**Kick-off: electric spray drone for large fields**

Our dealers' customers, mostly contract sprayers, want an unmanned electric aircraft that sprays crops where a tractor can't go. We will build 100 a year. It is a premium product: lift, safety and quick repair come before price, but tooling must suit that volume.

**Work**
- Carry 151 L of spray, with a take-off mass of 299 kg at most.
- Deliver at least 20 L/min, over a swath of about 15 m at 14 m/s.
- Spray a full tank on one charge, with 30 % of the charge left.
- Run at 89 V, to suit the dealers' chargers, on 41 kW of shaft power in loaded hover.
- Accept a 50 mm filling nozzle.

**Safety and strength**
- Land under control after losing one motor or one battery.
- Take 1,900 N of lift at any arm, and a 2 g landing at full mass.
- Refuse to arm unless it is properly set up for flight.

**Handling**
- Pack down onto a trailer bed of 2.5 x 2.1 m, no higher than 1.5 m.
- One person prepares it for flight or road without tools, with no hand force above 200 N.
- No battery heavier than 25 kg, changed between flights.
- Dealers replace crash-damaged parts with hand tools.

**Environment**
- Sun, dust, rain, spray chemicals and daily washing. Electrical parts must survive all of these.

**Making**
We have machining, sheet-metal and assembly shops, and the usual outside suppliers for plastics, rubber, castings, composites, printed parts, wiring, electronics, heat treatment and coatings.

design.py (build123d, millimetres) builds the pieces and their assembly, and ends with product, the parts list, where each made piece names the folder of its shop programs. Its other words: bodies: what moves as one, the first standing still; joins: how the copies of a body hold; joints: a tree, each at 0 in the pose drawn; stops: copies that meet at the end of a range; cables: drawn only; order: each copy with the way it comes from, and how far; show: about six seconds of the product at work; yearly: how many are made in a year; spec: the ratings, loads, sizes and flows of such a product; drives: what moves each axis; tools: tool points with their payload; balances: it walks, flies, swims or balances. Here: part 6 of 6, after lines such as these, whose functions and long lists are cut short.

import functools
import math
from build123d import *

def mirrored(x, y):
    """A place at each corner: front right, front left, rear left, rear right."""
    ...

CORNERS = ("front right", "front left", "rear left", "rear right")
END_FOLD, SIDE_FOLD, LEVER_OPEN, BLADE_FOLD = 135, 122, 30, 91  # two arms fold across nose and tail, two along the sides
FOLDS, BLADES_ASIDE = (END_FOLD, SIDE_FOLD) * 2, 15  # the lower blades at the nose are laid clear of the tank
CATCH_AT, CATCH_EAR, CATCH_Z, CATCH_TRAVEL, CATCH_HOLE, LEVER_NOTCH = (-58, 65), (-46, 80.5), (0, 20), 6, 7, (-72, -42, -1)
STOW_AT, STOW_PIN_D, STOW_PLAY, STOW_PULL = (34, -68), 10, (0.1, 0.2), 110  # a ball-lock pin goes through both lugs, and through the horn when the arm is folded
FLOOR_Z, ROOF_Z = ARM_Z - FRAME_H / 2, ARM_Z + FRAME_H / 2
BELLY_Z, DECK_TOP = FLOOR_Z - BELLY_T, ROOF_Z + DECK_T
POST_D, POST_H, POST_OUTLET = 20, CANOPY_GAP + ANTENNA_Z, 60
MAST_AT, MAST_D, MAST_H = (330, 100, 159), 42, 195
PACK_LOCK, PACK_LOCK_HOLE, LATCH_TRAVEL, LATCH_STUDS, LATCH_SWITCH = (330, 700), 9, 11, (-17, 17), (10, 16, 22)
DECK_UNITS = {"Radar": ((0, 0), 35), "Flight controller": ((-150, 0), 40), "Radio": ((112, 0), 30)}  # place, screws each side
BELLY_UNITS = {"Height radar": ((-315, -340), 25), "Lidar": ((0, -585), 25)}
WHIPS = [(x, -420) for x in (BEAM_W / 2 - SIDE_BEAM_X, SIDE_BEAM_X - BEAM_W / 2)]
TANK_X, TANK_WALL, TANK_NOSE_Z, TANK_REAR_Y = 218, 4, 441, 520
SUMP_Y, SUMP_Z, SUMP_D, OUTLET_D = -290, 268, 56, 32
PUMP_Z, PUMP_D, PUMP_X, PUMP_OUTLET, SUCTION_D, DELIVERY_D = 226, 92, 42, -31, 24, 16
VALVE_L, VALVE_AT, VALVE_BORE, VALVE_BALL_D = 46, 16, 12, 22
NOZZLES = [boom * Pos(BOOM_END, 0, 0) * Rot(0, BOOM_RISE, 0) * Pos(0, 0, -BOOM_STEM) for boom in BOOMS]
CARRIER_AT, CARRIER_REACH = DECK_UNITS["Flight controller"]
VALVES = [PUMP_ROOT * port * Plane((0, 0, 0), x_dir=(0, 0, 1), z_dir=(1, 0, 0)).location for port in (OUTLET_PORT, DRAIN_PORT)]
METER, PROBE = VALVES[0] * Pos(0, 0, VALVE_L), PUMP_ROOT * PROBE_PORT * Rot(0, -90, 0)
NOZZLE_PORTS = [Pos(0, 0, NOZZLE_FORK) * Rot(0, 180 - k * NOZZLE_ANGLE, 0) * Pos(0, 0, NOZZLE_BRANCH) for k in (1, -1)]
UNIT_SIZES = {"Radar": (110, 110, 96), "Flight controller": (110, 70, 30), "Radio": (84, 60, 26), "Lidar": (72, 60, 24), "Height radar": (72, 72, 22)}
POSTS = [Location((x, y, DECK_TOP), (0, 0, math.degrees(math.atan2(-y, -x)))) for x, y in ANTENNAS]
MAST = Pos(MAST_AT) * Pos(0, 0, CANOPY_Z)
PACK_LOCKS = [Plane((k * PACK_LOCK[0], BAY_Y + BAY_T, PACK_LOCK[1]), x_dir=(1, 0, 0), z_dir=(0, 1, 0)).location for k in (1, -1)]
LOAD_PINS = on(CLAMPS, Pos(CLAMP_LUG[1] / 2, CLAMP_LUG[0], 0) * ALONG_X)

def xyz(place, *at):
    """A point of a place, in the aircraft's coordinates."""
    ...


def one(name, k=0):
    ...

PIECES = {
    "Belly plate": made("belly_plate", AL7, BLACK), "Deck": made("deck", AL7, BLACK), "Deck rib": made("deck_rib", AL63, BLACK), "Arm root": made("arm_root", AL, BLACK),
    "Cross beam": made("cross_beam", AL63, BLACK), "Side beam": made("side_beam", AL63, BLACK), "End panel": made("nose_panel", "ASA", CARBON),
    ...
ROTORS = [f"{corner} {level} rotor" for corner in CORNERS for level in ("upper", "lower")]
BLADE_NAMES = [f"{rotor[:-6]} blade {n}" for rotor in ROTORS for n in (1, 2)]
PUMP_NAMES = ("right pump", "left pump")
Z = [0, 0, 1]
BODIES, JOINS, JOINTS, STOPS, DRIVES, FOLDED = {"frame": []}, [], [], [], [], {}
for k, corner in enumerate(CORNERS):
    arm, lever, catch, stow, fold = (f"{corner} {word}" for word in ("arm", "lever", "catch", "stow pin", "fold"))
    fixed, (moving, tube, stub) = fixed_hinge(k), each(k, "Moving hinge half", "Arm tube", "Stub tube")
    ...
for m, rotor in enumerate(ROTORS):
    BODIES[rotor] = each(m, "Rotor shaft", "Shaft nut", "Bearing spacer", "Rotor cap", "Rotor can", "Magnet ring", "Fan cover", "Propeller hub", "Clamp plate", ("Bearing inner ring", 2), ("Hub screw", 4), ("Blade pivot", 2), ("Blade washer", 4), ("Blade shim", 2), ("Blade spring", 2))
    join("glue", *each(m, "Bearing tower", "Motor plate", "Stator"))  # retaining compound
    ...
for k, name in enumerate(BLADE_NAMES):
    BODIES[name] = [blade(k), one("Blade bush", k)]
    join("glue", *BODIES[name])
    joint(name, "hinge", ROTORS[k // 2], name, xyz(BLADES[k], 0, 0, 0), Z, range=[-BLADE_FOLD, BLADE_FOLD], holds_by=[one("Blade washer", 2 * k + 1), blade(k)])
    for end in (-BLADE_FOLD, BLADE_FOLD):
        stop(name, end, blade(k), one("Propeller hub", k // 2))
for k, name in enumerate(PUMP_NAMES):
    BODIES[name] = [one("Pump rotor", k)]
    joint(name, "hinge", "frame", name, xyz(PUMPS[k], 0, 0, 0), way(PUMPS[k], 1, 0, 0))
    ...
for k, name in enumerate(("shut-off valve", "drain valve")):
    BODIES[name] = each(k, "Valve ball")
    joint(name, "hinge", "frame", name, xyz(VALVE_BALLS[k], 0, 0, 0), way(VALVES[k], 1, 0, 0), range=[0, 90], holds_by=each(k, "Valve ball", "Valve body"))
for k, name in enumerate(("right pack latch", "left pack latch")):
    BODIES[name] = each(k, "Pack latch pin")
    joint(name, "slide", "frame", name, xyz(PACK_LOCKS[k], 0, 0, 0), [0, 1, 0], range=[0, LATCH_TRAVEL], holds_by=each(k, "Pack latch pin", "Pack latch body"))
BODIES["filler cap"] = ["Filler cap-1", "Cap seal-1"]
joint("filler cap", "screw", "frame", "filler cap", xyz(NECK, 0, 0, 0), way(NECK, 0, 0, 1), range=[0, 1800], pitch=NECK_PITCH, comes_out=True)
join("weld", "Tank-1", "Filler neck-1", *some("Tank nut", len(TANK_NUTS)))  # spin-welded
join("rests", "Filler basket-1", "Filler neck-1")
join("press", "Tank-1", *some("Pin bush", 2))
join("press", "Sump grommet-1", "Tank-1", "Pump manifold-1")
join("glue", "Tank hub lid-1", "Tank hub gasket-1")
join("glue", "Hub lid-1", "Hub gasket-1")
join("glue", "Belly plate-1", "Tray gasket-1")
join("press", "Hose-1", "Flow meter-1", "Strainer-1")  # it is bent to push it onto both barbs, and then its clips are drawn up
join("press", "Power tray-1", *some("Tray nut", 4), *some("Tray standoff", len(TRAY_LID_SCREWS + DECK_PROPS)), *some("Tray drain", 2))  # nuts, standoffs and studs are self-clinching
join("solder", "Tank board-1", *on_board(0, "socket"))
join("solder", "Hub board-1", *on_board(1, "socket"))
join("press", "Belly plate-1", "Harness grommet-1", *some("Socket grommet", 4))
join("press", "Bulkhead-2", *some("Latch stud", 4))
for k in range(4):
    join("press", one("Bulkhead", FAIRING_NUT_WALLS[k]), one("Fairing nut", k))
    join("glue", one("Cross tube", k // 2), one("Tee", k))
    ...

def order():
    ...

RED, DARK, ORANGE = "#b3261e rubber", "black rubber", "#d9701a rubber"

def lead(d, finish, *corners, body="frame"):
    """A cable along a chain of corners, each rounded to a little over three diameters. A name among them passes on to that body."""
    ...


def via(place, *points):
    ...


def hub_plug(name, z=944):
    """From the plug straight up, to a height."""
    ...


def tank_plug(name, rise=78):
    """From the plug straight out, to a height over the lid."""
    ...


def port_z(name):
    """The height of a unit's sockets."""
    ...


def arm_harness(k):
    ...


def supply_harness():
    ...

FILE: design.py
def avionics_harness():
    cables, z = [], DECK_TOP + 12
    for name in DECK_UNITS:
        (x, y), high = DECK_UNITS[name][0], port_z(name)
        cables.append(lead(5, DARK, *hub_plug(name, z), (0.8 * x, y - 140, high), (x, y - 80, high), (x, y - UNIT_SIZES[name][1] / 2, high)))
    (a, b), high = (DECK_UNITS["Radio"][0][0], CARRIER_AT[0] + 15), port_z("Flight controller")  # the radio's second link and supply, past the hub
    cables.append(lead(4, DARK, (a, UNIT_SIZES["Radio"][1] / 2, z), (a, 100, z), (b, 100, high + 12), (b, 60, high), (b, UNIT_SIZES["Flight controller"][1] / 2, high)))
    for name, ((x, y), reach) in BELLY_UNITS.items():
        cables.append(lead(5, DARK, *hub_plug(name, 950), (x, y, FLOOR_Z + 70), (x, y, BELLY_Z)))
    controller, radio = (DECK_UNITS[name][0][0] - UNIT_SIZES[name][0] / 2 * k for name, k in (("Flight controller", 1), ("Radio", -1)))
    for k, post in enumerate(POSTS):
        y = (-24, -8, 8, 24)[k]
        there = [(controller - 40, math.copysign(120, y), z + 30), (controller - 40, y, high), (controller, y, high)]
        cables.append(lead(3, DARK, *via(post, (0, 0, POST_H - 16), (-3, 0, POST_OUTLET), (60, 0, POST_OUTLET)), *there))
    loop = [(MAST_AT[0], MAST_AT[1] + 150, z), (radio + 40, MAST_AT[1] + 150, z)]  # long enough to be unplugged with the canopy lifted
    cables.append(lead(3, DARK, xyz(MAST, 0, 0, -16), (*MAST_AT[:2], z), *loop, (radio + 40, 0, z), (radio, 0, z)))
    for x, y in WHIPS:
        side = math.copysign(1, x)
        cables.append(lead(3, DARK, (x, y, BELLY_Z + 12), (x, y, FLOOR_Z + 30), (side * 235, -300, ROOF_Z - 20), (side * 225, -240, z + 20), (radio + 30, -70, z + 8), (radio + 30, 8 * side - 15, z), (radio, 8 * side - 15, z)))
    return cables


def tank_harness():
    cables, rear = [], tank_plug("Hub")[1][1]

    def under(x):  # along the tank's sloping underside
        return [(x, rear, 385), (x, -100, 296)]

    for k, name in ((1, "Right pump"), (-1, "Left pump")):
        cables.append(lead(6, DARK, *tank_plug(name), *under(k * 140), (k * 140, -200, PUMP_Z), (k * 140, SUMP_Y + PUMP_D / 2, PUMP_Z)))
    cables.append(lead(3, DARK, *tank_plug("Level probe"), *under(126), *via(PROBE, (0, 0, -70), (0, 0, -6))))
    cables.append(lead(3, DARK, *tank_plug("Flow meter"), *under(132), (132, SUMP_Y + 60, 283), (132, SUMP_Y - 80, 283), *via(METER, (60, 0, 30), (20, 0, 30))))
    for k, (sx, sy) in enumerate(mirrored(1, 1)):
        end, beside_tank = via(LOAD_PINS[k], (0, 0, 4), (0, 0, 18)), [(sx * (TANK_X + 4), y, 590 + 2 * sy) for y in (rear, 420 * sy)]
        cables.append(lead(3, DARK, *tank_plug(f"{CORNERS[k]} load pin"), *beside_tank, (end[1][0], end[1][1] - 20 * sy, 570), *end[::-1]))
    for k, latch in zip((1, -1), PACK_LOCKS):  # each latch's switch joins the lead of the rear load pin on its side
        cables.append(lead(3, DARK, *via(latch, (0, LATCH_SWITCH[1], 14), (0, 50, 14)), (k * (TANK_X + 4), 440, 592)))
    return cables


def harness():
    return [cable for k in range(4) for cable in arm_harness(k)] + supply_harness() + avionics_harness() + tank_harness()


def all_of(word, value):
    return {f"{corner} {word}": value for corner in CORNERS}


def running(turns):
    return {**{rotor: 360 * turns for rotor in ROTORS}, **{pump: 540 * turns for pump in PUMP_NAMES}}


product = {
    "name": "Coaxial eight-rotor crop-spraying drone, 151 L",
    "yearly": 100,
    "balances": True,
    "pieces": PIECES,
    "bodies": BODIES,
    "joins": JOINS,
    "joints": JOINTS,
    "stops": STOPS,
    "drives": DRIVES,
    "tools": [{"on": "Tank-1", "at": [0, -150, 480], "payload_kg": 151}],
    # Rails. 89 V: two 38 Ah packs in parallel, each with its fuse, pre-charge and switch, and its own 70 mm2 leads to the bus plates; a pack closes onto a live bus only within 1 V of it.
    #   Hover at take-off takes 530 A; the flight controller limits the eight drives together to 1270 A, of 2 x 700 A; either pack alone holds a hover. Spraying one tank takes 42 of the 76 Ah.
    #   Nothing switches between packs and motors, so no fault of a board or a 12 V lead can cut the lift.
    #   48 V 10 A and 12 V 5 A: converter, on its own plus and minus from the bus plates with a 10 A fuse in the tray's lid, to the tank board with both pumps, and to the hub board.
    #   12 V 5 A: backup converter, on its own plus and minus with a 2 A fuse there, to the flight controller's second input and to the hub board's.
    #   The hub board joins its two inputs through a fuse and a diode each, and fuses every branch. The radio also has a lead straight from the flight controller.
    # Each motor: its controller in the pod (two 16 mm2 leads from the arm's plug, three 10 mm2 phase leads). It has no brake and no encoder.
    #   The flight controller commands them itself, on a front and a rear CAN line that each run from pod to pod and are terminated there, and on PWM wires in the same leads.
    # Lamps: 12 V from the controllers. Lock switches: hub board inputs; a catch that isn't home forbids arming, and in the air only warns.
    # Pack latches' switches: tank board inputs, on the fourth pins of the rear load pins' plugs; a latch that isn't home does the same.
    #   So does a pack that doesn't report on CAN that it has closed onto the bus plates. The load pins forbid arming above 299 kg in all, less their own error.
    # Radars, lidar, radio, packs, tank board: 12 V and a third CAN bus, of 250 kbit/s, from the hub board.
    # Pumps, flow meter, level probe, load pins: tank board. Antennas: coax with SMA plugs to flight controller and radio.
    # Stop: the remote's stop key disarms all eight controllers and both pumps; either pack's switch opens both packs, and makes the bus plates dead before the crew folds the arms.
    #   A pack obeys the other's switch only once its own current has stayed under 20 A for 5 s, so that a fault can't open both in flight.
    "cables": harness(),
    "order": order(),
    "show": [{"light": True, "seconds": 0.3},
             {"move": running(4), "seconds": 2.5, "steady": True},
             {"move": {name: value + 1440 * (name in ROTORS) for name, value in FOLDED.items() if name in ROTORS}, "seconds": 0.5},
             {"move": {**{name: FOLDED[name] for name in BLADE_NAMES}, **all_of("catch", CATCH_TRAVEL)}, "seconds": 0.8},
             {"move": {**all_of("lever", LEVER_OPEN), **all_of("stow pin", STOW_PULL)}, "seconds": 0.4},
             {"move": {f"{corner} fold": fold for corner, fold in zip(CORNERS, FOLDS)}, "seconds": 2},
             {"move": all_of("stow pin", 0), "seconds": 0.4}],
    "spec": {"grams": 148000, "volts": 89, "watts": 41000,  # 299 kg at take-off, less 151 L of water
             "loads": [{"on": "Tank-1", "newtons": 1480, "way": [0, 0, -1]}] + [{"on": one("Pod bracket", k), "newtons": 1900, "way": Z} for k in range(4)],
             "flows": [{"of": "water", "bar": 4, "in": [0, SUMP_Y, SUMP_Z], "out": xyz(nozzle * NOZZLE_PORTS[0], 0, 0, 26), "bore": 4,
                        "open": {"shut-off valve": 0}, "shut": {"shut-off valve": 90}} for nozzle in NOZZLES]
                      + [{"of": "water", "bar": 0.1, "in": [0, SUMP_Y, SUMP_Z], "out": xyz(VALVES[1], 0, 0, VALVE_L - 2), "bore": 10, "open": {"drain valve": 90}, "shut": {"drain valve": 0}}]},
}
